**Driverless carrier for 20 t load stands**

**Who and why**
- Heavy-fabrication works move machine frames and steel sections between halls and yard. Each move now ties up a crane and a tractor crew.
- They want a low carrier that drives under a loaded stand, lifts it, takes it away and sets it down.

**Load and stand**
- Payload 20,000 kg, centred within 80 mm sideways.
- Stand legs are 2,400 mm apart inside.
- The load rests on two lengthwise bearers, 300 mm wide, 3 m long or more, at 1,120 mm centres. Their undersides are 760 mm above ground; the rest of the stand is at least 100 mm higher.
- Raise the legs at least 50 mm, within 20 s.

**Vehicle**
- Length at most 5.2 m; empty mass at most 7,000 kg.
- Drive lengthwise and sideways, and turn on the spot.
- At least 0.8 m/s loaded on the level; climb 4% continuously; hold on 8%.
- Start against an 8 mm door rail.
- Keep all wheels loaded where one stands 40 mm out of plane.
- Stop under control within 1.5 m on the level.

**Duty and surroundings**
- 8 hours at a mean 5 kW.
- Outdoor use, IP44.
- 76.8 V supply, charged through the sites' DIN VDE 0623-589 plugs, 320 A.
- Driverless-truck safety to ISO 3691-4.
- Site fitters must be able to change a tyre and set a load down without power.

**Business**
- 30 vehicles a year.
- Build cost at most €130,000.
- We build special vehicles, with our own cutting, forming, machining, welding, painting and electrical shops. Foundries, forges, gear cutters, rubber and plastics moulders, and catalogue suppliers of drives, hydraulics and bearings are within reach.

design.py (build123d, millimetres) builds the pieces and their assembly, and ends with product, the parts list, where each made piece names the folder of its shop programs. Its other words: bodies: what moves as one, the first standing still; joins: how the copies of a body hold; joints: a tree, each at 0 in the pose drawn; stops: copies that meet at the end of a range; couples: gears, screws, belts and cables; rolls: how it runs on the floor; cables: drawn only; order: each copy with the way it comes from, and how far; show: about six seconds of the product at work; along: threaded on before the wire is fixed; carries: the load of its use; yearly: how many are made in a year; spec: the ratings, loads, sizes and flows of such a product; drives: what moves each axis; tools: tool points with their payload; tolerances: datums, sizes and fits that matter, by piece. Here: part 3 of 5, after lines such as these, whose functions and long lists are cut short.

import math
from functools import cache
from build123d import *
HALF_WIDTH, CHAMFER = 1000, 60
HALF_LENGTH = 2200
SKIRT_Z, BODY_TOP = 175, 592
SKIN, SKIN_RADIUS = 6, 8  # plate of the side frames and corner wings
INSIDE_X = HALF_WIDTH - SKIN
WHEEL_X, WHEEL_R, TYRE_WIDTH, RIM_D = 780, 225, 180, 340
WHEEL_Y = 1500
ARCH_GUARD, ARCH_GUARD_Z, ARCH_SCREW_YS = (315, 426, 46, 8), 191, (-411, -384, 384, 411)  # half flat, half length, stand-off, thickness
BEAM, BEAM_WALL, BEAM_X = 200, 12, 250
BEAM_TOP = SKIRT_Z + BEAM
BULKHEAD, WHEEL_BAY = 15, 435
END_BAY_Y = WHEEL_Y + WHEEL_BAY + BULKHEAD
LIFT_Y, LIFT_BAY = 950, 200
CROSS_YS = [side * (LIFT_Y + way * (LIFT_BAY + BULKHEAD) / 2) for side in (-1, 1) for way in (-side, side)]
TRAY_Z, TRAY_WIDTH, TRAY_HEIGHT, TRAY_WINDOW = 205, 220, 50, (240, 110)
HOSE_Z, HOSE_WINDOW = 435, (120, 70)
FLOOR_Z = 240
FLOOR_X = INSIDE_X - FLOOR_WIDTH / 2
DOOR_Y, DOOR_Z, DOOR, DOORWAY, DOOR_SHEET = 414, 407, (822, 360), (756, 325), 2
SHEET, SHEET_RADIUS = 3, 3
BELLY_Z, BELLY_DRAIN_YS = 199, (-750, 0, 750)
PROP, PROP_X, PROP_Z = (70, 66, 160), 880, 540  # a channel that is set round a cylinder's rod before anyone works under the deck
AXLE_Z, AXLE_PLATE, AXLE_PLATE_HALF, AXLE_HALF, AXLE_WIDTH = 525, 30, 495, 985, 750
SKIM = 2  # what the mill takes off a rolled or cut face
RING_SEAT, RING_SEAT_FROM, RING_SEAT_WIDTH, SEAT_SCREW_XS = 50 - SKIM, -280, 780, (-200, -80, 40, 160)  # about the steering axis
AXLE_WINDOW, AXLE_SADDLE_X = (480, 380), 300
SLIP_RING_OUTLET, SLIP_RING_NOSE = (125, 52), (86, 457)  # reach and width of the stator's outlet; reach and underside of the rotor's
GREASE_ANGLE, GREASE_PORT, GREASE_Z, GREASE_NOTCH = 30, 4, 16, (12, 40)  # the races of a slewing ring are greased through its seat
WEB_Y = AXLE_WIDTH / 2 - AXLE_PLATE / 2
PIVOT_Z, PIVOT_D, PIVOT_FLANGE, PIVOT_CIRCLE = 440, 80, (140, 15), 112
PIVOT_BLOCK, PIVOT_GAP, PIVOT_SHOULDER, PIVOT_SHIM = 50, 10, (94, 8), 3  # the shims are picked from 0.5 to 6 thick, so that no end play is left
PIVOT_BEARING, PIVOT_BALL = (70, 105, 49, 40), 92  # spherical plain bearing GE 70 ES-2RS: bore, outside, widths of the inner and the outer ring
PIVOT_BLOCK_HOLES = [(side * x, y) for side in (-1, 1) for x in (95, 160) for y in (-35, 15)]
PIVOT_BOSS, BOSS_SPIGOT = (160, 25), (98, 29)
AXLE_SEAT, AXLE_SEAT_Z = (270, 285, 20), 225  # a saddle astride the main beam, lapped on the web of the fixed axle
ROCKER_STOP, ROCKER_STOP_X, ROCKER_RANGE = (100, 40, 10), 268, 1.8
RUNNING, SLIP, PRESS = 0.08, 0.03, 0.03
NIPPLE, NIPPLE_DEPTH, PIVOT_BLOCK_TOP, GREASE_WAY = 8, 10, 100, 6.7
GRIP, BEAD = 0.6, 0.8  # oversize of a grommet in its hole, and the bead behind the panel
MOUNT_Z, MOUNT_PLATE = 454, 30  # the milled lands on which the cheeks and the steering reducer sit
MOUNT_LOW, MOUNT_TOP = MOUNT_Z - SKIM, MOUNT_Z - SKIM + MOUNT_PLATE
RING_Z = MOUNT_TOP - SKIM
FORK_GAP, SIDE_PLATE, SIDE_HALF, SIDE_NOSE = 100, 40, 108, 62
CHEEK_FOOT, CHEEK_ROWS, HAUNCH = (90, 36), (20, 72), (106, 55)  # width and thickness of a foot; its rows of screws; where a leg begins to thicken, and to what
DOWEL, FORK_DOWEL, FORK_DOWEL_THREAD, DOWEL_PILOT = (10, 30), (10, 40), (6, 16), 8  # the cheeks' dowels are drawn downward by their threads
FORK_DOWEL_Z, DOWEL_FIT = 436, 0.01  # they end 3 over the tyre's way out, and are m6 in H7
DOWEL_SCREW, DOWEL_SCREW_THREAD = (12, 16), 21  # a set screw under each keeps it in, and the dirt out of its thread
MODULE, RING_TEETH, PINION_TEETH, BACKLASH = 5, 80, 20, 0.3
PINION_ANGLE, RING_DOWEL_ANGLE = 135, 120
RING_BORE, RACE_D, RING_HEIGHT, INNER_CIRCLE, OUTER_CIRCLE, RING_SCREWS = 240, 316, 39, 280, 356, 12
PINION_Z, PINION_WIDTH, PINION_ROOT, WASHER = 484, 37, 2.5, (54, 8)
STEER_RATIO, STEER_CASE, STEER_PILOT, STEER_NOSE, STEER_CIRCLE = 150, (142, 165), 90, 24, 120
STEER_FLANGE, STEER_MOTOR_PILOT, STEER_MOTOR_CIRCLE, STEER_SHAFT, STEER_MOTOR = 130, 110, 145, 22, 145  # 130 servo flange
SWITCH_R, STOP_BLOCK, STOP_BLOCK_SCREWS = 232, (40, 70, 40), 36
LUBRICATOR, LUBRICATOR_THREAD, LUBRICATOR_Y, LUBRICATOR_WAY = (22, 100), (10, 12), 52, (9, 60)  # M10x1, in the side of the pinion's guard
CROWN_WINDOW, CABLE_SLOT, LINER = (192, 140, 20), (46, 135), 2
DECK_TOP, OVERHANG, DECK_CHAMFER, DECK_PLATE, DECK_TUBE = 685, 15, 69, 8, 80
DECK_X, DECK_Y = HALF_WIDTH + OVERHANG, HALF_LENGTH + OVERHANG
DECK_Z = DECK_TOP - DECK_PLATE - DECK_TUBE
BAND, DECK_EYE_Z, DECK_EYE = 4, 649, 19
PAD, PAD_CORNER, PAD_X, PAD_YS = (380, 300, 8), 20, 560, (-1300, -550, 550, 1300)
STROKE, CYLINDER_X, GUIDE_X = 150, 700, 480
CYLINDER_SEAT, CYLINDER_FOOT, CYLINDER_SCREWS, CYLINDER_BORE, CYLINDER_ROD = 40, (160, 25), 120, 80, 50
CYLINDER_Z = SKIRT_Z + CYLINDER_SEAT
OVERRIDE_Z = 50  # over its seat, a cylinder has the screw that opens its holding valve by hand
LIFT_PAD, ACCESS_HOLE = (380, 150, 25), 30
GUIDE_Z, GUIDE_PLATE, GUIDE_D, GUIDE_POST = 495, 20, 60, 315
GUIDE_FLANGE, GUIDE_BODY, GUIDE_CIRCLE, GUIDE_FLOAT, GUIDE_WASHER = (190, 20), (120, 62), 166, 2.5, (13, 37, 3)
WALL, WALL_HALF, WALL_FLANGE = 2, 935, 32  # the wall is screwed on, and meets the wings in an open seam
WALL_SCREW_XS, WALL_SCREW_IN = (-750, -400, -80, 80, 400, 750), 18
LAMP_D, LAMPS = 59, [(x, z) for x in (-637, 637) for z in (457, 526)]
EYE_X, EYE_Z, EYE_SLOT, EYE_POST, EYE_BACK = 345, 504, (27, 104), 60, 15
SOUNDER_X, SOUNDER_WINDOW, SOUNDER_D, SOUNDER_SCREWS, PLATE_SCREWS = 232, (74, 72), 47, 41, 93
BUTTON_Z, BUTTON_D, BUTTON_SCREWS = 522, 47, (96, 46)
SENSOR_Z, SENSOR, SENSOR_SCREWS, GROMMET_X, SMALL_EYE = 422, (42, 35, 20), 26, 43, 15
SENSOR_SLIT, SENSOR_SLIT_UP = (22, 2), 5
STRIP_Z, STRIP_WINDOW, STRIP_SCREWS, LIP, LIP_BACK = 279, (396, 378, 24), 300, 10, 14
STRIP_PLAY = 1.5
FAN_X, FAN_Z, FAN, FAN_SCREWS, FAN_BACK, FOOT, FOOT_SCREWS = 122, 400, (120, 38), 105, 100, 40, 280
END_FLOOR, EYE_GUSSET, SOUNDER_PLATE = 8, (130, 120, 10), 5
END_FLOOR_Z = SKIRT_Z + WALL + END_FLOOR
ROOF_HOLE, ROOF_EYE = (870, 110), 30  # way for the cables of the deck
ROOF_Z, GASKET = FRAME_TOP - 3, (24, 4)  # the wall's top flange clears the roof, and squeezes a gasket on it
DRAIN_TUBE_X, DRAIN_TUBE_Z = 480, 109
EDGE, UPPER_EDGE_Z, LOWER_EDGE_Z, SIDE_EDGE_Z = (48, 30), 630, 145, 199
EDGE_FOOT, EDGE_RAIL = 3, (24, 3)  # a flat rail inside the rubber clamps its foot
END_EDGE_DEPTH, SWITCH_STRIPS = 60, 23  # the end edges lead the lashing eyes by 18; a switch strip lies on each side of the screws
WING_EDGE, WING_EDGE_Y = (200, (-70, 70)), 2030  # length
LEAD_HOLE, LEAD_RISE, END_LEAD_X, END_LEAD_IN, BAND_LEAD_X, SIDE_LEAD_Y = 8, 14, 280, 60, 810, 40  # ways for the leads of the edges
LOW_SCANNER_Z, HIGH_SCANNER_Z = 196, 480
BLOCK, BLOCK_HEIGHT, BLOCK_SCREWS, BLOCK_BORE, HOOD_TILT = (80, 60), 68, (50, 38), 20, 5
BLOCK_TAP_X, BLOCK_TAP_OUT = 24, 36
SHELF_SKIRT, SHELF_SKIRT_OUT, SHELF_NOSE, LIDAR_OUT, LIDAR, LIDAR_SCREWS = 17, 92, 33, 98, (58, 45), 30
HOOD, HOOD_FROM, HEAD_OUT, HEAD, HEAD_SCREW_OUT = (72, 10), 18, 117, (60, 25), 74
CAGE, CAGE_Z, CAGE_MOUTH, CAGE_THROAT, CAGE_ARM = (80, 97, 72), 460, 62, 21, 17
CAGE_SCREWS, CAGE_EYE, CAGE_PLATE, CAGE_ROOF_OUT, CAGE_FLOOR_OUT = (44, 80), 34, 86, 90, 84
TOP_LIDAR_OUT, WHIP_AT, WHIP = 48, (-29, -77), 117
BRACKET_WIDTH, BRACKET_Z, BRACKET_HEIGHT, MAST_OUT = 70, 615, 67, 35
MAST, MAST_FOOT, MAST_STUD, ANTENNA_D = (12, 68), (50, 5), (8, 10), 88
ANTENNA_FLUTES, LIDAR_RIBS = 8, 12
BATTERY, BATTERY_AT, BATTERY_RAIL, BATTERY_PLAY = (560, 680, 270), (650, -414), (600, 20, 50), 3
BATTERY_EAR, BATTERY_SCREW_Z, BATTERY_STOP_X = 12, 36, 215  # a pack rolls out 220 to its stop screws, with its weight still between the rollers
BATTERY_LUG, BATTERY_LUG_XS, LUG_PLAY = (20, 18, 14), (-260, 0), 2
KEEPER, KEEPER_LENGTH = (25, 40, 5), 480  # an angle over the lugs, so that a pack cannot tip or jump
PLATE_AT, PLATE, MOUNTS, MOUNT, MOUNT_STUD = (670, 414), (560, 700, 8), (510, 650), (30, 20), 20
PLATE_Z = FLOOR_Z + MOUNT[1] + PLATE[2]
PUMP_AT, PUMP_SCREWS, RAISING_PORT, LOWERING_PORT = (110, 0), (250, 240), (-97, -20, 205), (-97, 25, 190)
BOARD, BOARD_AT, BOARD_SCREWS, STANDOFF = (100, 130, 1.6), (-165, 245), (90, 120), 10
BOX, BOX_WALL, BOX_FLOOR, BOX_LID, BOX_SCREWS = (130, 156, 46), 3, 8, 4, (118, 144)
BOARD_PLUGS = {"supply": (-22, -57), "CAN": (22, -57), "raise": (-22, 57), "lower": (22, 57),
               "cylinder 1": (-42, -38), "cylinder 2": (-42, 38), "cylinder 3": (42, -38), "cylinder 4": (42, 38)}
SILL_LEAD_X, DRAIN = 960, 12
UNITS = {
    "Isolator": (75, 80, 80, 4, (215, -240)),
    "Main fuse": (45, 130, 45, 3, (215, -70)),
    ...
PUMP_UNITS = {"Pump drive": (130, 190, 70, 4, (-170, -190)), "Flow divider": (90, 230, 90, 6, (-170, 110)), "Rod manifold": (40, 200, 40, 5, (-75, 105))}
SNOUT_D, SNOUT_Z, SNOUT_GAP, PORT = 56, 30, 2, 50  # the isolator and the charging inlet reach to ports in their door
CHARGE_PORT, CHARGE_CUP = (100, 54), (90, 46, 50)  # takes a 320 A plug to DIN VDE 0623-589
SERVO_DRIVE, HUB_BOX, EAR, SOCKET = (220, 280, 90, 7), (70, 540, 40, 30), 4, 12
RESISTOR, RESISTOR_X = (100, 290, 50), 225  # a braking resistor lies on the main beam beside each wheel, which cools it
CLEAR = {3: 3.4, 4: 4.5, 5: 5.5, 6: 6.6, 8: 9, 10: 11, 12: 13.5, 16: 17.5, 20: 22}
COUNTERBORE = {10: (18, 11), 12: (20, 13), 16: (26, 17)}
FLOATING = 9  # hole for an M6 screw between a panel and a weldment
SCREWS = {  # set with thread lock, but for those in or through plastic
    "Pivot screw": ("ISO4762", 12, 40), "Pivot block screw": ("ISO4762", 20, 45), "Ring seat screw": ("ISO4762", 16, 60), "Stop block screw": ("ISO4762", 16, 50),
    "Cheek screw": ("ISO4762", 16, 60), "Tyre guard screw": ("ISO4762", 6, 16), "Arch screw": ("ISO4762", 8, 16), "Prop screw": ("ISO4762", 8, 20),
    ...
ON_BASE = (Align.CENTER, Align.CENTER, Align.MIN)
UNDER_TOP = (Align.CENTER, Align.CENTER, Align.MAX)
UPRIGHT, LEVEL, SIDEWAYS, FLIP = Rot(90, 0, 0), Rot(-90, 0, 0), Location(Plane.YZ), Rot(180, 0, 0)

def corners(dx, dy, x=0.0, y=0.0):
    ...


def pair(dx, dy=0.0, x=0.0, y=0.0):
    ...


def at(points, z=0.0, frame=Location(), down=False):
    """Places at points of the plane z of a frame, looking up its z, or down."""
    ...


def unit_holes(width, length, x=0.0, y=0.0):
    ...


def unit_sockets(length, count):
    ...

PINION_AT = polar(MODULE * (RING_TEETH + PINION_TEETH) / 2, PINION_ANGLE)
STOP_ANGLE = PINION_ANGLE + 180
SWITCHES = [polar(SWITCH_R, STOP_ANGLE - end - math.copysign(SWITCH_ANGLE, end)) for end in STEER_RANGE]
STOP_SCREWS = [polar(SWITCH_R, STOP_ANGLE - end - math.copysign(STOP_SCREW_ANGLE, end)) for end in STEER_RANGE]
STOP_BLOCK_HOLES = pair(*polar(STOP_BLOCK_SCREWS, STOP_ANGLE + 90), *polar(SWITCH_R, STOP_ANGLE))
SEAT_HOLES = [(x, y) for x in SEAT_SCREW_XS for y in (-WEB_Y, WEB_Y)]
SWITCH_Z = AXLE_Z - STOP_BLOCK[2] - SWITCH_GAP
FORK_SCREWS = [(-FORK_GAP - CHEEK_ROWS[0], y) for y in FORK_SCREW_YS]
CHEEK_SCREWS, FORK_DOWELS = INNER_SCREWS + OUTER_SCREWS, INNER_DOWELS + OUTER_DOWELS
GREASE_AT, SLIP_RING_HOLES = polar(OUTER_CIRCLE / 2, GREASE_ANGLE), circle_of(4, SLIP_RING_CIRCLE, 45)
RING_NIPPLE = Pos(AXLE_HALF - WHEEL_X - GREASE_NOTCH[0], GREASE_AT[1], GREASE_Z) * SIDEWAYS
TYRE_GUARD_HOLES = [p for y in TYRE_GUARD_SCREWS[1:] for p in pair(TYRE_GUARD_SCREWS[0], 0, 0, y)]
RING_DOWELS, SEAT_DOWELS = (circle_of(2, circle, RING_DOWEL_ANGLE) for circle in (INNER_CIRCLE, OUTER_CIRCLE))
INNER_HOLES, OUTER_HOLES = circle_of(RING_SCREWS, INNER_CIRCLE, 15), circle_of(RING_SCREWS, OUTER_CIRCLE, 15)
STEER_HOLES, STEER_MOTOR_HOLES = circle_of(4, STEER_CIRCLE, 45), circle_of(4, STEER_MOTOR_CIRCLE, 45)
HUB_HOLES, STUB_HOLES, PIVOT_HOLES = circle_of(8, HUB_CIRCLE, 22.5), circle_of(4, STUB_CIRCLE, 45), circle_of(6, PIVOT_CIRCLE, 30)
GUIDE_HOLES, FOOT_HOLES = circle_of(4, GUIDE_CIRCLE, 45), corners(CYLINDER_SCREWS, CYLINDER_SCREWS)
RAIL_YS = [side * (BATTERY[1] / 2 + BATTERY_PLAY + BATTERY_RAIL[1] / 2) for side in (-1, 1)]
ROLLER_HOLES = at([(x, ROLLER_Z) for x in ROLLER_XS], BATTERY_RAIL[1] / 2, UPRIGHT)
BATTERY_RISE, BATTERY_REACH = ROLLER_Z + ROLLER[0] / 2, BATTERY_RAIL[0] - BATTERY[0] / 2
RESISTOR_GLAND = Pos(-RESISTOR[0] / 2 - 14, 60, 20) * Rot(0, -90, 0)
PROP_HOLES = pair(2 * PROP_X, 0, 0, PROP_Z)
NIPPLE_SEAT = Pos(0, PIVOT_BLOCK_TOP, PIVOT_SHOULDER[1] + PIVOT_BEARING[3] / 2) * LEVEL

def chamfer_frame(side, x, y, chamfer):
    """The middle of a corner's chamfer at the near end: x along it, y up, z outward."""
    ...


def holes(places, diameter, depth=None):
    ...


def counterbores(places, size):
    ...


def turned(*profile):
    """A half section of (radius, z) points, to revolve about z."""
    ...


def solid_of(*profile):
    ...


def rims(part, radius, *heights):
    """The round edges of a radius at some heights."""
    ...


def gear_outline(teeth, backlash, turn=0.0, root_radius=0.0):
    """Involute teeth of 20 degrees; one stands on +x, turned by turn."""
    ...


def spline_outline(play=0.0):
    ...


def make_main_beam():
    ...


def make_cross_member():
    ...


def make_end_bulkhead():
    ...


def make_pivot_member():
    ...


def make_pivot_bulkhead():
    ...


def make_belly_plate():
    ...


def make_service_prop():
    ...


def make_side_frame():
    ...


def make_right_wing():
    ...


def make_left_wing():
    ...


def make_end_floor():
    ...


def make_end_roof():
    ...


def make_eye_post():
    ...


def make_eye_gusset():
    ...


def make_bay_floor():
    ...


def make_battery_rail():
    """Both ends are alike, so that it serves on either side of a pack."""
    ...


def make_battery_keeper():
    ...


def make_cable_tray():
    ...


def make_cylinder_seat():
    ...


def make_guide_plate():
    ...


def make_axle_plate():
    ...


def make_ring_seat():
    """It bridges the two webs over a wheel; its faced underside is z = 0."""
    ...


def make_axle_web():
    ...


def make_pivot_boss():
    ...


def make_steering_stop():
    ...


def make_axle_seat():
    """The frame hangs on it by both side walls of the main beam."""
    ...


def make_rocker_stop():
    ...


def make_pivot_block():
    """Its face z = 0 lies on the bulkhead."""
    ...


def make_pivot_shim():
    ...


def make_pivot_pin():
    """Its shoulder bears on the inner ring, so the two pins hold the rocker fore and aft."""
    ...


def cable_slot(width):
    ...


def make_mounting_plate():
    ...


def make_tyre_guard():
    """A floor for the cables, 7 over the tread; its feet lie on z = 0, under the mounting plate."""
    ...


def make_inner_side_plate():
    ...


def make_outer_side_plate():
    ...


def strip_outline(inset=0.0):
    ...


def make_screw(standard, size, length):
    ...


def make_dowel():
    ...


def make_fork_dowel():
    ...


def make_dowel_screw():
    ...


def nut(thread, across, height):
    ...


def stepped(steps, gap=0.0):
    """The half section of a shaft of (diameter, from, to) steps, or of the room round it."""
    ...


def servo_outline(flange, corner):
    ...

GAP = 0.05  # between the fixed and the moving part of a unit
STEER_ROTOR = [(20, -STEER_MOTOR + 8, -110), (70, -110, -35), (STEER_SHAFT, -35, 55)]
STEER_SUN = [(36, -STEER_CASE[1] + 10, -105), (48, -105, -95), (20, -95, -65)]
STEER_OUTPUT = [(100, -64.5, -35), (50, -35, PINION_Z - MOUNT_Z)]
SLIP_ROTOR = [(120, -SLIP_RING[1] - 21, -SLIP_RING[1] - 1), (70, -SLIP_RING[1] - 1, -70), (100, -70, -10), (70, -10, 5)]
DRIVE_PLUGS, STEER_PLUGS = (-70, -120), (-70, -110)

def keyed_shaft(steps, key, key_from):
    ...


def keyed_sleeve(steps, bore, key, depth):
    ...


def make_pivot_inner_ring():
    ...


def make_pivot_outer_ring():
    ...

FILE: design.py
def make_slip_ring_rotor():
    reach, low = SLIP_RING_NOSE[0], SLIP_RING_NOSE[1] - SEAT_TOP
    with BuildPart() as rotor:
        revolve(stepped(SLIP_ROTOR), Axis.Z)
        with Locations((0, -reach, low)):  # potted outlet of the leads, which is also the driving dog: it squeezes the liner of the fork's slot
            Box(CABLE_SLOT[0] - 2 * LINER + GRIP, 40, SLIP_ROTOR[0][2] - low, align=(Align.CENTER, Align.MIN, Align.MIN))
    return rotor.part


def make_lubricator():
    (d, length), (thread, depth) = LUBRICATOR, LUBRICATOR_THREAD
    with BuildPart() as lubricator:
        revolve(stepped([(thread, 3 - depth, 0), (14, 0, 10), (d, 10, length)]), Axis.Z)
        add(nut(thread, 17, 8))
        chamfer(rims(lubricator, d / 2, 10, length), 2)
    return lubricator.part


def make_slewing_inner_ring():
    race = RACE_D / 2
    with BuildPart() as ring:
        revolve(turned((RING_BORE / 2, 0), (race, 0), (race, 15), (race + 7, 22), (race, 29), (race, RING_HEIGHT), (RING_BORE / 2, RING_HEIGHT)), Axis.Z)
        counterbores(at(INNER_HOLES, RING_HEIGHT), 12)
        holes(at(RING_DOWELS[:1]), DOWEL[0], DOWEL[1] / 2 + 2)
        with BuildSketch(), Locations(RING_DOWELS[1]):
            SlotOverall(DOWEL[0] + 3, DOWEL[0], rotation=RING_DOWEL_ANGLE)
        extrude(amount=DOWEL[1] / 2 + 2, mode=Mode.SUBTRACT)
    return ring.part


def make_slewing_gear_ring():
    race, top = RACE_D / 2 + GAP, AXLE_Z - RING_Z
    with BuildPart() as ring:
        extrude(Pos(0, 0, top) * gear_outline(RING_TEETH, 0.1, PINION_ANGLE + 180 / RING_TEETH), -RING_HEIGHT)
        revolve(turned((0, 0), (race, 0), (race, 15), (race + 7, 22), (race, 29), (race, top), (0, top)), Axis.Z, mode=Mode.SUBTRACT)
        holes(at(OUTER_HOLES, top), 12, 26)
        holes(at([GREASE_AT], top), GREASE_PORT, top - 19)  # grease way to the race
        holes([Rot(0, 0, GREASE_ANGLE) * Pos((RACE_D + OUTER_CIRCLE) / 4, 0, 22) * SIDEWAYS], GREASE_PORT - 1, (OUTER_CIRCLE - RACE_D) / 4)
        holes(at(SEAT_DOWELS[:1], top), DOWEL[0], DOWEL[1] / 2 + 2)
        with BuildSketch(Plane.XY.offset(top)), Locations(SEAT_DOWELS[1]):
            SlotOverall(DOWEL[0] + 3, DOWEL[0], rotation=RING_DOWEL_ANGLE)
        extrude(amount=-DOWEL[1] / 2 - 2, mode=Mode.SUBTRACT)
    return ring.part


def make_steering_reducer_case():
    d, length = STEER_CASE
    with BuildPart() as case:
        Cylinder(d / 2, 80, align=UNDER_TOP)
        Cylinder(STEER_FLANGE / 2 - 4, length, align=UNDER_TOP)
        extrude(Pos(0, 0, -length) * servo_outline(STEER_FLANGE, 82), 20)
        Cylinder((STEER_PILOT - SLIP) / 2, STEER_NOSE, align=ON_BASE)  # it holds the front bearing, right under the pinion
        chamfer(rims(case, (STEER_PILOT - SLIP) / 2, STEER_NOSE), 1)
        holes(at(STEER_HOLES), 10, 20)
        holes(at(STEER_MOTOR_HOLES, -length), 8, 16)
        holes(at([(0, 0)], -length), STEER_MOTOR_PILOT, 5)
        holes(at([(0, 0)], -length), STEER_SUN[0][0] + 2 * GAP, 12)
        for steps in (STEER_SUN, STEER_OUTPUT):
            revolve(stepped(steps, GAP), Axis.Z, mode=Mode.SUBTRACT)
        holes(at([(0, 0)], STEER_SUN[-1][2]), STEER_SUN[-1][0] + 2 * GAP, 2)
    return case.part


def make_steering_reducer_input():
    return keyed_sleeve(STEER_SUN, STEER_SHAFT, 6, 47)


def make_steering_reducer_output():
    shoulder, length = STEER_OUTPUT[-1][2], PINION_WIDTH - WASHER[1] - 1
    with BuildPart() as output:
        revolve(stepped(STEER_OUTPUT), Axis.Z)
        extrude(Pos(0, 0, shoulder) * spline_outline(0.1), length)
        holes(at([(0, 0)], shoulder + length), 10, 22)
    return output.part


def make_steering_stator():
    with BuildPart() as motor:
        extrude(servo_outline(STEER_FLANGE, 82), -12)
        holes(STEER_MOTOR_HOLES, CLEAR[8])
        extrude(servo_outline(STEER_FLANGE - 6, 63), -STEER_MOTOR)
        Cylinder((STEER_MOTOR_PILOT - SLIP) / 2, 4, align=ON_BASE)
        with Locations((-STEER_FLANGE / 2 - 10, 0, sum(STEER_PLUGS) / 2)):
            Box(28, 40, 75)
        with Locations(*[Pos(-STEER_FLANGE / 2 - 11, -20, z) * UPRIGHT for z in STEER_PLUGS]):
            Cylinder(11, 18, align=ON_BASE)
        revolve(stepped(STEER_ROTOR, GAP), Axis.Z, mode=Mode.SUBTRACT)
    return motor.part


def make_steering_rotor():
    return keyed_shaft(STEER_ROTOR, 6, 14)


def make_limit_switch():
    return solid_of((0, 0), (6, 0), (6, -45), (5, -45), (5, -55), (0, -55))


def make_switch_nut():
    return nut(12, 18, 6)


def make_grease_nipple():
    with BuildPart() as nipple:  # DIN 71412 A
        add(nut(NIPPLE - 3, 9, 3))
        revolve(turned((0, -5.5), (NIPPLE / 2, -5.5), (NIPPLE / 2, 0), (3, 0), (3, 3), (2.4, 5), (3.25, 7.5), (2, 10), (0, 10)), Axis.Z)
    return nipple.part


ROD_LENGTH = DECK_Z - LIFT_PAD[2] - CYLINDER_Z
PISTON = (60, 120)


def make_cylinder_barrel():
    head = PISTON[1] + STROKE + 40
    with BuildPart() as barrel:
        with BuildSketch():
            RectangleRounded(CYLINDER_FOOT[0], CYLINDER_FOOT[0], 15)
        extrude(amount=CYLINDER_FOOT[1])
        holes(FOOT_HOLES, CLEAR[16])
        revolve(stepped([(CYLINDER_BORE + 20, 0, head - 50), (CYLINDER_BORE + 32, head - 50, head)]), Axis.Z)
        with Locations((-70, 0, CYLINDER_FOOT[1])):
            Box(56, 64, 55, align=ON_BASE)  # holding valve with the G3/8 ports of both sides, and the socket of the stroke sensor
        with Locations((40, 0, CYLINDER_FOOT[1])):  # the screw that opens a way round the holding valve, toward the side frame
            Box(38, 40, 2 * (OVERRIDE_Z - CYLINDER_FOOT[1]), align=(Align.MIN, Align.CENTER, Align.MIN))
        with BuildSketch(Plane.YZ.offset(78)), Locations((0, OVERRIDE_Z)):
            Circle(10)
            RegularPolygon(4, 6, major_radius=False, mode=Mode.SUBTRACT)
        extrude(amount=12)
        revolve(stepped([(CYLINDER_BORE + 2 * GAP, PISTON[0], PISTON[1] + STROKE), (CYLINDER_ROD + 2 * GAP, PISTON[1] + STROKE, head)]), Axis.Z, mode=Mode.SUBTRACT)
    return barrel.part


def make_cylinder_rod():  # the tilting saddle is one solid with the rod
    with BuildPart() as rod:
        revolve(stepped([(CYLINDER_BORE, *PISTON), (CYLINDER_ROD, PISTON[1], ROD_LENGTH - 30), (90, ROD_LENGTH - 30, ROD_LENGTH)]), Axis.Z)
        holes(at([(0, 0)], ROD_LENGTH), 16, 29)
    return rod.part


def make_power_unit():
    with BuildPart() as unit:
        Box(PUMP_SCREWS[0] + 30, PUMP_SCREWS[1] + 30, 10, align=ON_BASE)
        holes(corners(*PUMP_SCREWS), CLEAR[8])
        Box(170, 90, 220, align=ON_BASE)  # manifold with the pump, filter and valves
        with Locations((0, 45, 20)):
            Box(210, 250, 210, align=(Align.CENTER, Align.MIN, Align.MIN))  # tank of 10 litres
        with Locations(Pos(0, -45, 120) * UPRIGHT):
            Cylinder(85, 250, align=ON_BASE)  # motor
        with Locations((0, -170, 195)):
            Box(70, 80, 35, align=ON_BASE)
        with Locations((0, 0, 220), (55, 0, 220), (40, 220, 230)):
            Cylinder(17, 25, align=ON_BASE)  # two valve coils, and the breather
        with Locations(*[Pos(*port) * Rot(0, -90, 0) for port in (RAISING_PORT, LOWERING_PORT)]):
            Cylinder(12, 12, align=UNDER_TOP)
        with Locations(Pos(85, 0, 130) * Rot(0, 90, 0)):  # hand pump with the socket of its lever, toward the door
            Cylinder(24, 60, align=ON_BASE)
            Cylinder(13, 105, align=ON_BASE)
        holes([Pos(190, 0, 130) * Rot(0, 90, 0)], 20, 40)
        with Locations(*at(pair(44, 0, 0, 60), 85, SIDEWAYS)):  # relief valves of the raising and of the lowering line
            Cylinder(12, 35, align=ON_BASE)
        with Locations(Pos(85, 0, 190) * SIDEWAYS):  # lowering valve, which a spring shuts
            add(solid_of((0, 0), (11, 0), (11, 25), (5, 25), (5, 46), (0, 46)))
        with Locations((131, 30, 190)):  # its lever, which is held up to lower the deck
            Box(12, 80, 14)
    return unit.part

def make_battery():
    width, length, height = BATTERY
    with BuildPart() as battery:
        Box(*BATTERY, align=ON_BASE)
        fillet(battery.edges().filter_by(Axis.Z), 10)
        for side, y in zip((-1, 1), RAIL_YS):
            with Locations((BATTERY_REACH + BATTERY_EAR, side * (length / 2 - 30), 0)):  # arm and ear, screwed to the end of a rail
                Box(BATTERY_REACH + BATTERY_EAR - width / 2, 30, 30, align=(Align.MAX, Align.CENTER, Align.MIN))
            with Locations((BATTERY_REACH, y - side * 15, -10)):
                Box(BATTERY_EAR, 58, 40, align=(Align.MIN, Align.CENTER, Align.MIN))
            with Locations(*[(x, side * (length + BATTERY_LUG[1]) / 2, BATTERY_RAIL[2] + LUG_PLAY - BATTERY_RISE) for x in BATTERY_LUG_XS]):
                Box(*BATTERY_LUG, align=ON_BASE)  # both lugs run under the keeper, and the middle one meets the stop screw
        holes(at([(y, BATTERY_SCREW_Z - BATTERY_RISE) for y in RAIL_YS], BATTERY_REACH + BATTERY_EAR, SIDEWAYS), CLEAR[10] + 2, BATTERY_EAR)
        with Locations(*at(pair(260, 0, 0, 170), width / 2, SIDEWAYS)):  # handle
            Cylinder(8, 45, align=ON_BASE)
        with Locations(Pos(width / 2 + 45, 0, 170) * UPRIGHT):
            Cylinder(10, 300)
        with Locations(*[Pos(-width / 2 + 60, length / 2, height - 50 - 45 * k) * Rot(-90, 0, 0) for k in range(3)]):
            Cylinder(14, 14, align=ON_BASE)  # plus, minus and the plug of the management system
    return battery.part


def make_rubber_mount():
    return solid_of((0, -MOUNT_STUD), (4, -MOUNT_STUD), (4, 0), (MOUNT[0] / 2, 0), (MOUNT[0] / 2, MOUNT[1]), (4, MOUNT[1]), (4, MOUNT[1] - 9), (0, MOUNT[1] - 9))


def make_unit(width, length, height, sockets, *_):
    """A boxed electrical unit with an ear at each end and a row of keyed sockets on its lid."""
    with BuildPart() as unit:
        Box(width, length + 40, EAR, align=ON_BASE)
        holes(unit_holes(width, length), CLEAR[5] + 0.5)
        Box(width, length, height, align=ON_BASE)
        chamfer(unit.edges().filter_by(Axis.Y).group_by(Axis.Z)[-1], 5)
        with Locations(*[(0, y, height) for y in unit_sockets(length, sockets)]):
            Box(24, min(length / sockets - 4, 24), SOCKET, align=ON_BASE)
        if width >= 110:
            with GridLocations(width - 44, 0, 2, 1):
                with Locations((0, 0, height)):
                    with GridLocations(10, 0, 3, 1):
                        Box(3, length - 20, 8, align=ON_BASE)
    return unit.part


def make_braking_resistor():
    width, length, height = RESISTOR
    with BuildPart() as resistor:
        Box(width, length + 40, EAR, align=ON_BASE)
        holes(unit_holes(width, length), CLEAR[5] + 0.5)
        Box(width, length, height - 12, align=ON_BASE)
        with GridLocations(12, 0, 8, 1):
            Box(4, length, height, align=ON_BASE)
        with Locations(RESISTOR_GLAND):
            Cylinder(9, 14, align=UNDER_TOP)
    return resistor.part


def door_plane(name):
    """The plane, just behind the door, to which a unit's snout reaches, and the snout's length."""
    width, _, _, _, (x, _) = UNITS[name]
    mouth = INSIDE_X - SNOUT_GAP - PLATE_AT[0] - x
    return Plane.YZ.offset(mouth).shift_origin((mouth, 0, SNOUT_Z)), mouth + 5 - width / 2


def make_isolator():
    mouth, length = door_plane("Isolator")
    with BuildPart() as isolator:
        add(make_unit(*UNITS["Isolator"]))
        with BuildSketch(mouth):
            Circle(SNOUT_D / 2)
        extrude(amount=-length)
        with BuildSketch(mouth):
            Circle(PORT / 2 - 3)
        extrude(amount=-18, mode=Mode.SUBTRACT)
        with BuildSketch(mouth.offset(-18)):
            SlotOverall(PORT - 12, 10, rotation=90)
        extrude(amount=17)
    return isolator.part


def make_charge_socket():
    (mouth, length), (width, height, depth) = door_plane("Charge socket"), CHARGE_CUP
    with BuildPart() as inlet:
        add(make_unit(*UNITS["Charge socket"]))
        with BuildSketch(mouth):
            RectangleRounded(CHARGE_PORT[0] + 6, CHARGE_PORT[1] + 4, 8)
        extrude(amount=-length)
        with BuildSketch(mouth):
            RectangleRounded(width, height, 5)
            with Locations((-width / 4, height / 2)):
                Rectangle(8, 10, mode=Mode.SUBTRACT)  # key
        extrude(amount=-depth, mode=Mode.SUBTRACT)
        with BuildSketch(mouth.offset(-depth)), Locations(*pair(44)):  # shrouded power contacts
            Circle(12)
            Circle(7, mode=Mode.SUBTRACT)
        extrude(amount=depth - 10)
        with BuildSketch(mouth.offset(-depth)), Locations(*corners(8, 20)):  # pilot contacts, which part first, and auxiliary contacts
            Circle(2)
        extrude(amount=depth - 25)
    return inlet.part


def make_board_box():
    width, length, height = BOX
    with BuildPart() as box:
        Box(width, length + 40, EAR, align=ON_BASE)
        holes(unit_holes(width, length), CLEAR[5] + 0.5)
        Box(*BOX, align=ON_BASE)
        with BuildSketch(Plane.XY.offset(BOX_FLOOR)):
            Rectangle(width - 2 * BOX_WALL, length - 2 * BOX_WALL)
            with Locations(*corners(*BOX_SCREWS)):
                RectangleRounded(11, 11, 4, mode=Mode.SUBTRACT)
        extrude(amount=height, mode=Mode.SUBTRACT)
        holes(at(corners(*BOX_SCREWS), height), 4, 10)
        holes(at(corners(*BOARD_SCREWS), BOX_FLOOR), 3, 7)
    return box.part


def make_board_box_lid():
    with BuildPart() as lid:
        Box(*BOX[:2], BOX_LID, align=ON_BASE)
        with Locations(*at(BOARD_PLUGS.values(), BOX_LID)):
            Cylinder(8, 14, align=ON_BASE)  # M12 gland
        holes(BOARD_PLUGS.values(), 6.2)
        holes(corners(*BOX_SCREWS), CLEAR[4])
    return lid.part


def make_standoff():
    with BuildPart() as standoff:
        add(nut(3, 5.5, STANDOFF))
        Cylinder(1.5, 2, align=ON_BASE)
        Cylinder(1.5, 6, align=UNDER_TOP)
    return standoff.part


def make_fan():  # rotor and frame are one solid
    size, depth = FAN
    with BuildPart() as fan:
        with BuildSketch():
            RectangleRounded(size, size, 6)
            Circle(size / 2 - 3, mode=Mode.SUBTRACT)
            Circle(22)
        extrude(amount=depth)
        with PolarLocations(38, 7):
            with Locations(Pos(0, 0, depth / 2) * Rot(35, 0, 0)):
                Box(39, 26, 1.5)
        for z in (0, depth - 2):
            with BuildSketch(Plane.XY.offset(z)):  # finger guard
                for r in (48, 39, 30):
                    Circle(r + 1)
                    Circle(r - 1, mode=Mode.SUBTRACT)
                Rectangle(size - 4, 3)
                Rectangle(3, size - 4)
            extrude(amount=2)
        holes(at(corners(FAN_SCREWS, FAN_SCREWS)), 4, 12)
    return fan.part


def make_lamp():
    with BuildPart() as lamp:
        revolve(turned((0, -16), (11, -16), (11, 0), (LAMP_D / 2, 0), (LAMP_D / 2, 9), (0, 22)), Axis.Z)
        fillet(rims(lamp, LAMP_D / 2, 9), 3)
    return lamp.part


def make_panel_nut():
    return nut(22, 27, 5)


def make_guide_washer():
    bore, outside, thickness = GUIDE_WASHER
    return solid_of((bore / 2, 0), (outside / 2, 0), (outside / 2, thickness), (bore / 2, thickness))


def make_whip_nut():
    return nut(5, 8, 2.5)


def make_mount_nut():
    with BuildPart() as lock_nut:
        add(nut(8, 13, 6.8))
        revolve(turned((4, 6.8), (6.1, 6.8), (5.2, 9.2), (4, 9.2)), Axis.Z)
    return lock_nut.part


def make_stop_button():
    with BuildPart() as button:
        revolve(turned((0, -40), (9, -40), (9, -16), (11, -16), (11, 0), (15, 0), (15, 10), (10, 10), (10, 16), (20, 16), (20, 26), (0, 29)), Axis.Z)
        fillet(rims(button, 20, 26), 4)
    return button.part


def make_lashing_eye():
    with BuildPart() as eye:  # DIN 580 M20
        revolve(turned((0, -30), (10, -30), (10, 0), (20, 0), (20, 6), (10, 12), (0, 12)), Axis.Z)
        with Locations(Pos(0, 0, 36) * Rot(0, 90, 0)):
            Torus(28, 8)
    return eye.part


def make_sounder():
    with BuildPart() as sounder:
        Box(SOUNDER_SCREWS + 13, SOUNDER_SCREWS + 13, 30, align=UNDER_TOP)
        Cylinder(SOUNDER_D / 2 - 0.3, SOUNDER_PLATE, align=ON_BASE)
        holes(at([(0, 0)], SOUNDER_PLATE), SOUNDER_D - 6, 2)
        holes(at(corners(SOUNDER_SCREWS, SOUNDER_SCREWS)), 3, 9)
    return sounder.part


def make_radio():
    with BuildPart() as radio:
        Box(70, PLATE_SCREWS + 18, 32, align=UNDER_TOP)
        holes(at(pair(0, PLATE_SCREWS)), 5, 9)
    return radio.part


def make_button_housing():
    with BuildPart() as housing:
        Box(BUTTON_SCREWS[0] + 12, BUTTON_SCREWS[1] + 12, 30, align=UNDER_TOP)
        Cylinder(BUTTON_D / 2 - 0.3, 1, align=ON_BASE)
        holes(at(corners(*BUTTON_SCREWS)), 3, 8)
    return housing.part


def make_button_cap():
    with BuildPart() as cap:
        Cylinder(BUTTON_D / 2 - 4, 3, align=ON_BASE)
        fillet(rims(cap, BUTTON_D / 2 - 4, 3), 1.5)
    return cap.part


def make_range_sensor():
    with BuildPart() as sensor:
        Box(*SENSOR, align=ON_BASE)
        fillet(sensor.edges().filter_by(Axis.Z), 2)
        with Locations(Pos(SENSOR[0] / 2, 0, SENSOR[2] / 2 + 2) * Rot(0, 90, 0)):
            Cylinder(4.5, 10, align=ON_BASE)
        holes(at(pair(SENSOR_SCREWS)), 4, 10)
        with BuildSketch(Plane.XY.offset(SENSOR[2])), Locations((0, SENSOR_SLIT_UP)):  # its window
            SlotOverall(*SENSOR_SLIT)
        extrude(amount=-1, mode=Mode.SUBTRACT)
    return sensor.part


def grommet(hole, bore, panel, bead=BEAD, lip=2):
    """Its lip lies on z = 0, and it is oversize in its hole; where there is room, a bead catches behind the panel."""
    r = (hole + GRIP) / 2
    tail = [(bore / 2, -panel - 2), (r - 0.5, -panel - 2), (r + bead, -panel)] if bead else [(bore / 2, -panel)]
    return solid_of(*tail, (r, -panel), (r, 0), (hole / 2 + lip, 0), (hole / 2 + lip - 0.5, 1.5), (bore / 2, 1.5))


def make_small_grommet():
    return grommet(SMALL_EYE, 6, SKIN, lip=1.5)


def make_large_grommet():
    return grommet(DECK_EYE, 6, 2 * BAND, lip=1.5)


def make_wide_grommet():
    return grommet(BLOCK_BORE, BLOCK_BORE - 3.6, SKIN + SHEET, bead=0)


def make_roof_grommet():
    return grommet(ROOF_EYE, ROOF_EYE - 6, SKIN)


def make_lead_grommet():
    return grommet(DRAIN, DRAIN - 3, END_FLOOR)


def make_port_collar():
    return grommet(PORT, PORT - 6, DOOR_SHEET + SKIN + SNOUT_GAP + 1.5, bead=0, lip=4)  # squeezed 1.5 against the cup behind it


def make_port_cap():
    width, height = CHARGE_PORT
    with BuildPart() as cap:
        with BuildSketch():
            RectangleRounded(width + GRIP, height + GRIP, 8)
            RectangleRounded(width - 8, height - 8, 4, mode=Mode.SUBTRACT)
        extrude(amount=-DOOR_SHEET - SKIN - SNOUT_GAP - 1.5)  # squeezed 1.5 against the inlet behind it
        with BuildSketch():
            RectangleRounded(width + 8, height + 8, 12)
            with Locations((width / 2 + 4, 0)):
                Circle(14)  # tab to pull it by
        extrude(amount=3)
    return cap.part


def make_drain_tube():
    r, length = (DRAIN + GRIP) / 2, END_FLOOR_Z - DRAIN_TUBE_Z
    return solid_of((4, -length), (5.5, -length), (r + BEAD, -END_FLOOR), (r, -END_FLOOR), (r, 0), (r + 2, 0), (r + 2, 1), (4, 1))


def make_wall_gasket():
    with BuildPart() as gasket:
        Box(2 * WALL_HALF - 10, *GASKET, align=ON_BASE)
        holes([(x, 0) for x in WALL_SCREW_XS], FLOATING)
    return gasket.part


def make_deck_plug():
    return grommet(ACCESS_HOLE, 0, DECK_PLATE - 1, bead=0, lip=3)


def make_service_plug():
    return grommet(ACCESS_HOLE, 0, SKIN, lip=3)


def make_cable_liner():
    with BuildPart() as liner:
        with BuildSketch():
            add(cable_slot(CABLE_SLOT[0]))
            add(cable_slot(CABLE_SLOT[0] - 2 * LINER), mode=Mode.SUBTRACT)
        extrude(amount=MOUNT_PLATE - SKIM)
    return liner.part


def make_window_liner():
    length, width = HOSE_WINDOW
    with BuildPart() as liner:
        with BuildSketch():
            SlotOverall(length + GRIP, width + GRIP)
            SlotOverall(length - 6, width - 6, mode=Mode.SUBTRACT)
        extrude(amount=BULKHEAD / 2, both=True)
    return liner.part


def make_light_housing():
    with BuildPart() as housing:
        extrude(strip_outline(STRIP_PLAY), LIP_BACK)
        extrude(Pos(0, 0, LIP_BACK) * strip_outline(STRIP_PLAY + 3), -2, mode=Mode.SUBTRACT)
        holes(at(pair(STRIP_SCREWS, 0, 0, -2)), 4, 10)
    return housing.part


def make_light_lens():
    with BuildPart() as lens:
        extrude(strip_outline(STRIP_PLAY + 3), 4)
    return lens.part


def make_lidar():
    r, height = LIDAR[0] / 2, LIDAR[1]
    with BuildPart() as lidar:
        revolve(turned((0, 0), (r, 0), (r, 6), (r - 2, 6), (r - 2, 10), (r, 10), (r, height - 1), (r - 1, height), (0, height)), Axis.Z)
        with Locations((0, 0, 6)), PolarLocations(r - 2, LIDAR_RIBS, 15):
            Box(3, 3, 4, align=ON_BASE)
        holes(at(pair(LIDAR_SCREWS)), 4, 9)
    return lidar.part


def make_top_lidar():
    with BuildPart() as lidar:
        revolve(turned((0, 0), (34, 0), (34, 3), (30.5, 3), (30.5, 17), (27, 17), (27, 51), (26, 52), (0, 52)), Axis.Z)
        holes(at(pair(LIDAR_SCREWS)), 4, 9)
    return lidar.part


def make_scanner_body():
    front = BLOCK[1] + 3
    with BuildPart() as body:
        with BuildSketch():
            Polygon((-34, -front), (-HEAD[0] / 2 + 1, -HEAD_OUT), (HEAD[0] / 2 - 1, -HEAD_OUT), (34, -front), align=None)
            with Locations((0, -HEAD_OUT)):
                Circle(HEAD[0] / 2, mode=Mode.SUBTRACT)
        extrude(amount=19, dir=(0, 0, -1))
        holes(at(pair(2 * BLOCK_TAP_X, 0, 0, -HEAD_SCREW_OUT)), 4, 9)
    return body.part


def make_scanner_head():
    with BuildPart() as head:
        Cylinder(HEAD[0] / 2, HEAD[1], align=UNDER_TOP)
        fillet(rims(head, HEAD[0] / 2, -HEAD[1]), 2)
    return head.part


def make_whip_antenna():
    return solid_of((0, -8), (2.5, -8), (2.5, 0), (3.5, 0), (3, 45), (1.6, 80), (1.5, WHIP), (0, WHIP))


def make_satellite_antenna():
    r, (stud, length) = ANTENNA_D / 2, MAST_STUD
    with BuildPart() as antenna:
        with BuildSketch(Plane.XZ):
            with BuildLine():
                Polyline((0, 32), (0, -length), (stud / 2, -length), (stud / 2, 0), (17, 0), (28, 12), (r - 1, 13), (r, 15), (r - 3, 18))
                TangentArc((0, 32), (r - 3, 18), tangent=(1, 0))
            make_face()
        revolve(axis=Axis.Z)
        with BuildSketch(), PolarLocations(26, ANTENNA_FLUTES, 180 / ANTENNA_FLUTES):  # flutes of the underside
            Circle(6)
        extrude(amount=11, mode=Mode.SUBTRACT)
    return antenna.part


def make_edge_rail(length, screws):
    with BuildPart() as rail:
        with Locations((0, 0, EDGE_FOOT)):
            Box(length, *EDGE_RAIL, align=ON_BASE)
        holes([(x, 0) for x in screws], CLEAR[4] + 0.5)
    return rail.part


def make_edge_rubber(length, screws, height=EDGE[1]):
    width, nose = EDGE[0], height - 13
    with BuildPart() as rubber:
        with BuildSketch(Plane.YZ):
            with Locations((0, height - width / 2)):
                Circle(width / 2)
                Rectangle(width, height, align=(Align.CENTER, Align.MAX))
            Rectangle(width, height, align=(Align.CENTER, Align.MIN), mode=Mode.INTERSECT)
            with Locations((0, EDGE_FOOT)):
                Rectangle(*EDGE_RAIL, align=(Align.CENTER, Align.MIN), mode=Mode.SUBTRACT)
            with Locations((0, nose)):
                SlotOverall(10, 4, mode=Mode.SUBTRACT)  # empty, and drains the holes of the screws
        extrude(amount=length / 2, both=True)
        with BuildSketch(Plane.YZ), Locations(*pair(SWITCH_STRIPS, 0, 0, nose)):  # chambers of the two switch strips, potted at their ends
            SlotOverall(8, 4)
        extrude(amount=length / 2 - 6, both=True, mode=Mode.SUBTRACT)
        with Locations(*at([(x, 0) for x in screws], height)):
            CounterBoreHole(CLEAR[4] / 2, 3.75, height - EDGE_FOOT - 1)
    return rubber.part


# Places

ENDS = [Location(), Rot(0, 0, 180)]
QUARTERS = [(side, end) for end in (-1, 1) for side in (1, -1)]
MODULES = [Pos(side * WHEEL_X, end * WHEEL_Y) * ENDS[side < 0] for side, end in QUARTERS]
LIFTS = [Pos(0, end * LIFT_Y) * ENDS[side < 0] for side, end in QUARTERS]
OUTBOARD, INBOARD = (Pos(0, 0, WHEEL_R) * turn * SIDEWAYS for turn in ENDS)
MOTOR_FACE = OUTBOARD * Pos(0, 0, -FORK_GAP - SIDE_PLATE)
REDUCER_SEAT = OUTBOARD * Pos(0, 0, -FORK_GAP)
STEER_SEAT = Pos(*PINION_AT, MOUNT_Z)
STEER_FACE = STEER_SEAT * Pos(0, 0, -STEER_CASE[1])
PINION_TOP, AXLE_TOP, SEAT_TOP = PINION_Z + PINION_WIDTH, AXLE_Z + AXLE_PLATE, AXLE_Z + RING_SEAT
AXLE_SADDLE = Pos(AXLE_SADDLE_X - WHEEL_X, 0, AXLE_TOP) * FLIP
AXLE_SIDES = [Pos(0, y, PIVOT_Z) * turn * UPRIGHT for y in (-WHEEL_Y, WHEEL_Y) for turn in ENDS]
WEB_FACE, BLOCK_FACE = AXLE_PLATE - AXLE_WIDTH / 2, -AXLE_WIDTH / 2 - PIVOT_GAP
PIVOT_CENTRE = Pos(0, 0, BLOCK_FACE - PIVOT_BLOCK + PIVOT_SHOULDER[1] + PIVOT_BEARING[3] / 2)
PIN_SEAT = WEB_FACE + PIVOT_BOSS[1] + PIVOT_SHIM
POST_SEAT = Pos(GUIDE_X, 0, DECK_Z - LIFT_PAD[2])
RESISTOR_SEAT = Pos(RESISTOR_X - WHEEL_X, 0, BEAM_TOP)
GUIDE_TOP = Pos(GUIDE_X, 0, GUIDE_Z + GUIDE_FLANGE[1])
GUIDE_UNDERSIDE = Pos(GUIDE_X, 0, GUIDE_Z - GUIDE_PLATE) * FLIP
PROP_SEATS = at(PROP_HOLES, 0, Pos(0, -LIFT_Y - LIFT_BAY / 2) * Rot(0, 0, 180) * UPRIGHT)
END_BAY, WALL_FACE = Pos(0, -HALF_LENGTH, 0), Pos(0, -HALF_LENGTH, 0) * UPRIGHT
BULKHEAD_FACE, SIDE_FACE = Pos(0, -END_BAY_Y, 0) * UPRIGHT, Pos(HALF_WIDTH, 0, 0) * SIDEWAYS
RIGHT_CORNER, LEFT_CORNER = (chamfer_frame(side, HALF_WIDTH, HALF_LENGTH, CHAMFER) for side in (1, -1))
DECK_RIGHT, DECK_LEFT = (chamfer_frame(side, DECK_X, DECK_Y, DECK_CHAMFER) for side in (1, -1))
STATIONS = [RIGHT_CORNER * Pos(0, HIGH_SCANNER_Z), LEFT_CORNER * Pos(0, LOW_SCANNER_Z)]
CAGE_FACE = LEFT_CORNER * Pos(0, CAGE_Z)
CAGE_FLOOR, CAGE_ROOF = CAGE_FACE * Pos(0, CAGE_ARM) * LEVEL, CAGE_FACE * Pos(0, CAGE[1]) * LEVEL
CORNER_EYES = [frame * Pos(0, y, -SKIN) * FLIP for frame, y in zip([*STATIONS, CAGE_FACE], (BLOCK_HEIGHT / 2, BLOCK_HEIGHT / 2, CAGE_EYE))]
MAST_SEAT = DECK_LEFT * Pos(0, BRACKET_Z + BAND, MAST_OUT) * LEVEL
BAY_PLATE = Pos(*PLATE_AT, PLATE_Z)
PUMP_PLATE = ENDS[1] * BAY_PLATE
BOX_SEAT = BAY_PLATE * Pos(*BOARD_AT)
BOARD_SEAT = BOX_SEAT * Pos(0, 0, BOX_FLOOR + STANDOFF)
BATTERY_SEAT = Pos(*BATTERY_AT, FLOOR_Z + BATTERY_RISE)
BATTERY_RAILS = [Pos(BATTERY_AT[0] + (BATTERY_RAIL[0] - BATTERY[0]) / 2, BATTERY_AT[1] + y, FLOOR_Z) for y in RAIL_YS]
ROLLERS = [end * rail * turn * hole for end in ENDS for rail, turn in zip(BATTERY_RAILS, ENDS[::-1]) for hole in ROLLER_HOLES]
KEEPER_SEAT = Pos(0, BATTERY_RAIL[1] / 2 + KEEPER[2], BATTERY_RAIL[2] + BATTERY_LUG[2] + 2 * LUG_PLAY + KEEPER[2]) * SIDEWAYS * ENDS[1]
KEEPERS = [rail * Pos((KEEPER_LENGTH - BATTERY_RAIL[0]) / 2, 0) * turn * KEEPER_SEAT for rail, turn in zip(BATTERY_RAILS, ENDS[::-1])]
PAD_PLACES = [Pos(x, y, DECK_TOP) for y in PAD_YS for x in (-PAD_X, PAD_X)]
DOORS = [SIDE_FACE * Pos(y, DOOR_Z) for y in (-DOOR_Y, DOOR_Y)]
BUMPER_FACE, BAND_FACE = (Pos(0, -DECK_Y, z) * UPRIGHT for z in (LOWER_EDGE_Z, UPPER_EDGE_Z))
RAIL_FACE, SILL_FACE = Pos(DECK_X, 0, UPPER_EDGE_Z) * SIDEWAYS, SIDE_FACE * Pos(0, SIDE_EDGE_Z)
WING_FACES = [SILL_FACE * Pos(y, 0) for y in (-WING_EDGE_Y, WING_EDGE_Y)]
ARCH_SEATS = [SIDE_FACE * Pos(y, ARCH_GUARD_Z) for y in (-WHEEL_Y, WHEEL_Y)]
COVER_SEATS = [SIDE_FACE * Pos(y, 0) for y in (-WHEEL_Y, WHEEL_Y)]
ARCH_FACES = [seat * Pos(0, 0, sum(ARCH_GUARD[2:])) for seat in ARCH_SEATS]


def spread(frames, places, part):
    return [frame * place * part for frame in frames for place in places]


def at_ends(part, *places):
    return spread(ENDS, places, part)


def in_modules(part, *places):
    return spread(MODULES, places, part)


def at_lifts(part, *places):
    return spread(LIFTS, places, part)


def at_stations(part, *places):
    return spread([end * station for end in ENDS for station in STATIONS], places, part)


def screw(name):
    return make_screw(*SCREWS[name + " screw"])


def boxed(name):
    frame, row = (BAY_PLATE, UNITS[name]) if name in UNITS else (PUMP_PLATE, PUMP_UNITS[name])
    return spread([frame], at(row[4:]), make_unit(*row))


def edge_screws(edge, *faces):
    return [p for face in faces for p in at([(x, 0) for x in edge[1]], EDGE_FOOT + EDGE_RAIL[1], face)]


if __name__ == "__main__":
    assembly = Compound(children=[
        *at_ends(make_main_beam(), Pos(BEAM_X, 0, SKIRT_Z + BEAM / 2) * UPRIGHT),  # Main beam
        *spread([Pos(0, y + BULKHEAD / 2) for y in CROSS_YS[:3]], [UPRIGHT], make_cross_member()),  # Cross member
        Pos(0, CROSS_YS[3] + BULKHEAD / 2) * UPRIGHT * make_pivot_member(),  # Pivot member-1
        BULKHEAD_FACE * Pos(0, 0, -BULKHEAD) * make_end_bulkhead(),  # End bulkhead-1
        ENDS[1] * BULKHEAD_FACE * Pos(0, 0, -BULKHEAD) * make_pivot_bulkhead(),  # Pivot bulkhead-1
        Pos(0, 0, BELLY_Z) * make_belly_plate(),  # Belly plate-1
        *at_ends(make_cable_tray(), Pos(0, -END_BAY_Y, TRAY_Z)),  # Cable tray
        *at_ends(make_bay_floor(), Pos(FLOOR_X, 0, FLOOR_Z - SKIN)),  # Bay floor
        *at_ends(make_battery_rail(), *[rail * turn for rail, turn in zip(BATTERY_RAILS, ENDS[::-1])]),  # Battery rail
        *at_ends(make_battery_keeper(), *KEEPERS),  # Battery keeper
        *at_lifts(make_cylinder_seat(), Pos(CYLINDER_X, 0, SKIRT_Z)),  # Cylinder seat
        *at_lifts(make_guide_plate(), Pos(GUIDE_X, 0, GUIDE_Z - GUIDE_PLATE)),  # Guide plate
        *at_ends(make_eye_post(), *at(pair(2 * EYE_X, 0, 0, EYE_Z), 0, BULKHEAD_FACE)),  # Eye post
        *at_ends(make_eye_gusset(), *[Pos(x + EYE_GUSSET[2] / 2, -END_BAY_Y, EYE_Z - EYE_POST / 2) * ENDS[1] * SIDEWAYS for x in (-EYE_X, EYE_X)]),  # Eye gusset
        *at_ends(make_service_prop(), *[seat * Pos(0, -PROP[2] / 4) for seat in PROP_SEATS]),  # Service prop
        *at_ends(screw("Prop"), *[seat * Pos(0, 0, SKIN) for seat in PROP_SEATS]),  # Prop screw
        *[Pos(side * BEAM_X, end * CROSS_YS[2], HOSE_Z) * UPRIGHT * make_window_liner() for side, end in QUARTERS],  # Window liner
        *at_ends(make_roof_grommet(), *at(pair(2 * ROOF_HOLE[0], 0, 0, ROOF_HOLE[1]), ROOF_Z, END_BAY)),  # Roof grommet
        *at_ends(make_end_floor(), END_BAY * Pos(0, 0, END_FLOOR_Z - END_FLOOR)),  # End floor
        *at_ends(make_end_roof(), END_BAY * Pos(0, 0, ROOF_Z - SKIN)),  # End roof
        *at_ends(make_wall_gasket(), END_BAY * Pos(0, WALL_SCREW_IN, ROOF_Z)),  # Wall gasket
        *at_ends(make_drain_tube(), *at(pair(2 * DRAIN_TUBE_X, 0, 0, END_LEAD_IN), END_FLOOR_Z, END_BAY)),  # Drain tube
        *at_ends(make_side_frame(), SIDE_FACE * Pos(0, 0, -SKIN)),  # Side frame
        *at_ends(make_right_wing(), END_BAY * Pos(HALF_WIDTH, 0)),  # Right wing
        *at_ends(make_left_wing(), END_BAY * Pos(-HALF_WIDTH, 0)),  # Left wing
        *spread(AXLE_SIDES[:2], at(pair(2 * BEAM_X, 0, 0, AXLE_SEAT_Z - PIVOT_Z), WEB_FACE), make_axle_seat()),  # Axle seat
        *spread([Pos(0, WHEEL_Y)], at(corners(2 * ROCKER_STOP_X, 2 * WEB_Y), BEAM_TOP), make_rocker_stop()),  # Rocker stop
        *at_ends(make_axle_plate(), Pos(0, -WHEEL_Y, AXLE_Z)),  # Axle plate
        *spread(AXLE_SIDES, [Pos(0, 0, WEB_FACE - AXLE_PLATE)], make_axle_web()),  # Axle web
        *in_modules(make_ring_seat(), Pos(0, 0, AXLE_Z)),  # Ring seat
        *in_modules(screw("Ring seat"), *at(SEAT_HOLES, SEAT_TOP - COUNTERBORE[16][1])),  # Ring seat screw
        *in_modules(make_dowel(), *at(SEAT_DOWELS, AXLE_Z - DOWEL[1] / 2)),  # Seat dowel
        *in_modules(make_steering_stop(), Rot(0, 0, STOP_ANGLE) * Pos(SWITCH_R, 0, AXLE_Z)),  # Steering stop
        *in_modules(screw("Stop block"), *at(STOP_BLOCK_HOLES, SEAT_TOP - COUNTERBORE[16][1])),  # Stop block screw
        *spread(AXLE_SIDES[2:], [Pos(0, 0, BLOCK_FACE - PIVOT_BLOCK)], make_pivot_block()),  # Pivot block
        *spread(AXLE_SIDES[2:], at(PIVOT_BLOCK_HOLES, BLOCK_FACE - PIVOT_BLOCK - BULKHEAD, down=True), screw("Pivot block")),  # Pivot block screw
        *spread(AXLE_SIDES[2:], [PIVOT_CENTRE], make_pivot_outer_ring()),  # Pivot bearing outer ring
        *spread(AXLE_SIDES[2:], [PIVOT_CENTRE], make_pivot_inner_ring()),  # Pivot bearing inner ring
        *spread(AXLE_SIDES[2:], [Pos(0, 0, BLOCK_FACE - PIVOT_BLOCK) * NIPPLE_SEAT], make_grease_nipple()),  # Grease nipple
        *in_modules(make_grease_nipple(), Pos(0, 0, AXLE_Z) * RING_NIPPLE),  # Grease nipple
        *spread(AXLE_SIDES[2:], [Pos(0, 0, WEB_FACE)], make_pivot_boss()),  # Pivot boss
        *spread(AXLE_SIDES[2:], [Pos(0, 0, PIN_SEAT - PIVOT_SHIM)], make_pivot_shim()),  # Pivot shim
        *spread(AXLE_SIDES[2:], [Pos(0, 0, PIN_SEAT)], make_pivot_pin()),  # Pivot pin
        *spread(AXLE_SIDES[2:], at(PIVOT_HOLES, PIN_SEAT + PIVOT_FLANGE[1]), screw("Pivot")),  # Pivot screw

        *in_modules(make_slewing_gear_ring(), Pos(0, 0, RING_Z)),  # Slewing gear ring
        *in_modules(screw("Axle ring"), *at(OUTER_HOLES, SEAT_TOP - COUNTERBORE[12][1])),  # Axle ring screw
        *in_modules(make_slewing_inner_ring(), Pos(0, 0, RING_Z)),  # Slewing inner ring

        *in_modules(screw("Fork ring"), *at(INNER_HOLES, RING_Z + RING_HEIGHT - COUNTERBORE[12][1])),  # Fork ring screw
        *in_modules(make_mounting_plate(), Pos(0, 0, MOUNT_LOW)),  # Mounting plate
        *in_modules(make_tyre_guard(), Pos(0, 0, MOUNT_LOW)),  # Tyre guard
        *in_modules(screw("Tyre guard"), *at(TYRE_GUARD_HOLES, MOUNT_LOW - WALL, down=True)),  # Tyre guard screw
        *in_modules(make_inner_side_plate(), INBOARD * Pos(0, 0, FORK_GAP)),  # Inner side plate
        *in_modules(make_outer_side_plate(), OUTBOARD * Pos(0, 0, FORK_GAP)),  # Outer side plate
        *in_modules(screw("Fork"), *at(FORK_SCREWS, RING_Z - COUNTERBORE[16][1])),  # Fork screw
        *in_modules(screw("Cheek"), *at(CHEEK_SCREWS, MOUNT_Z - CHEEK_FOOT[1], down=True)),  # Cheek screw
        *in_modules(make_fork_dowel(), *at(FORK_DOWELS, FORK_DOWEL_Z)),  # Fork dowel
        *in_modules(make_dowel_screw(), *at(FORK_DOWELS, FORK_DOWEL_Z - DOWEL_SCREW[1], down=True)),  # Dowel screw
        *in_modules(make_dowel(), *at(RING_DOWELS, RING_Z - DOWEL[1] / 2)),  # Ring dowel
        *in_modules(screw("Stop"), *at(STOP_SCREWS, MOUNT_TOP)),  # Stop screw
        *in_modules(make_limit_switch(), *at(SWITCHES, SWITCH_Z)),  # Limit switch
        *in_modules(make_switch_nut(), *at(SWITCHES, MOUNT_LOW, down=True)),  # Switch nut
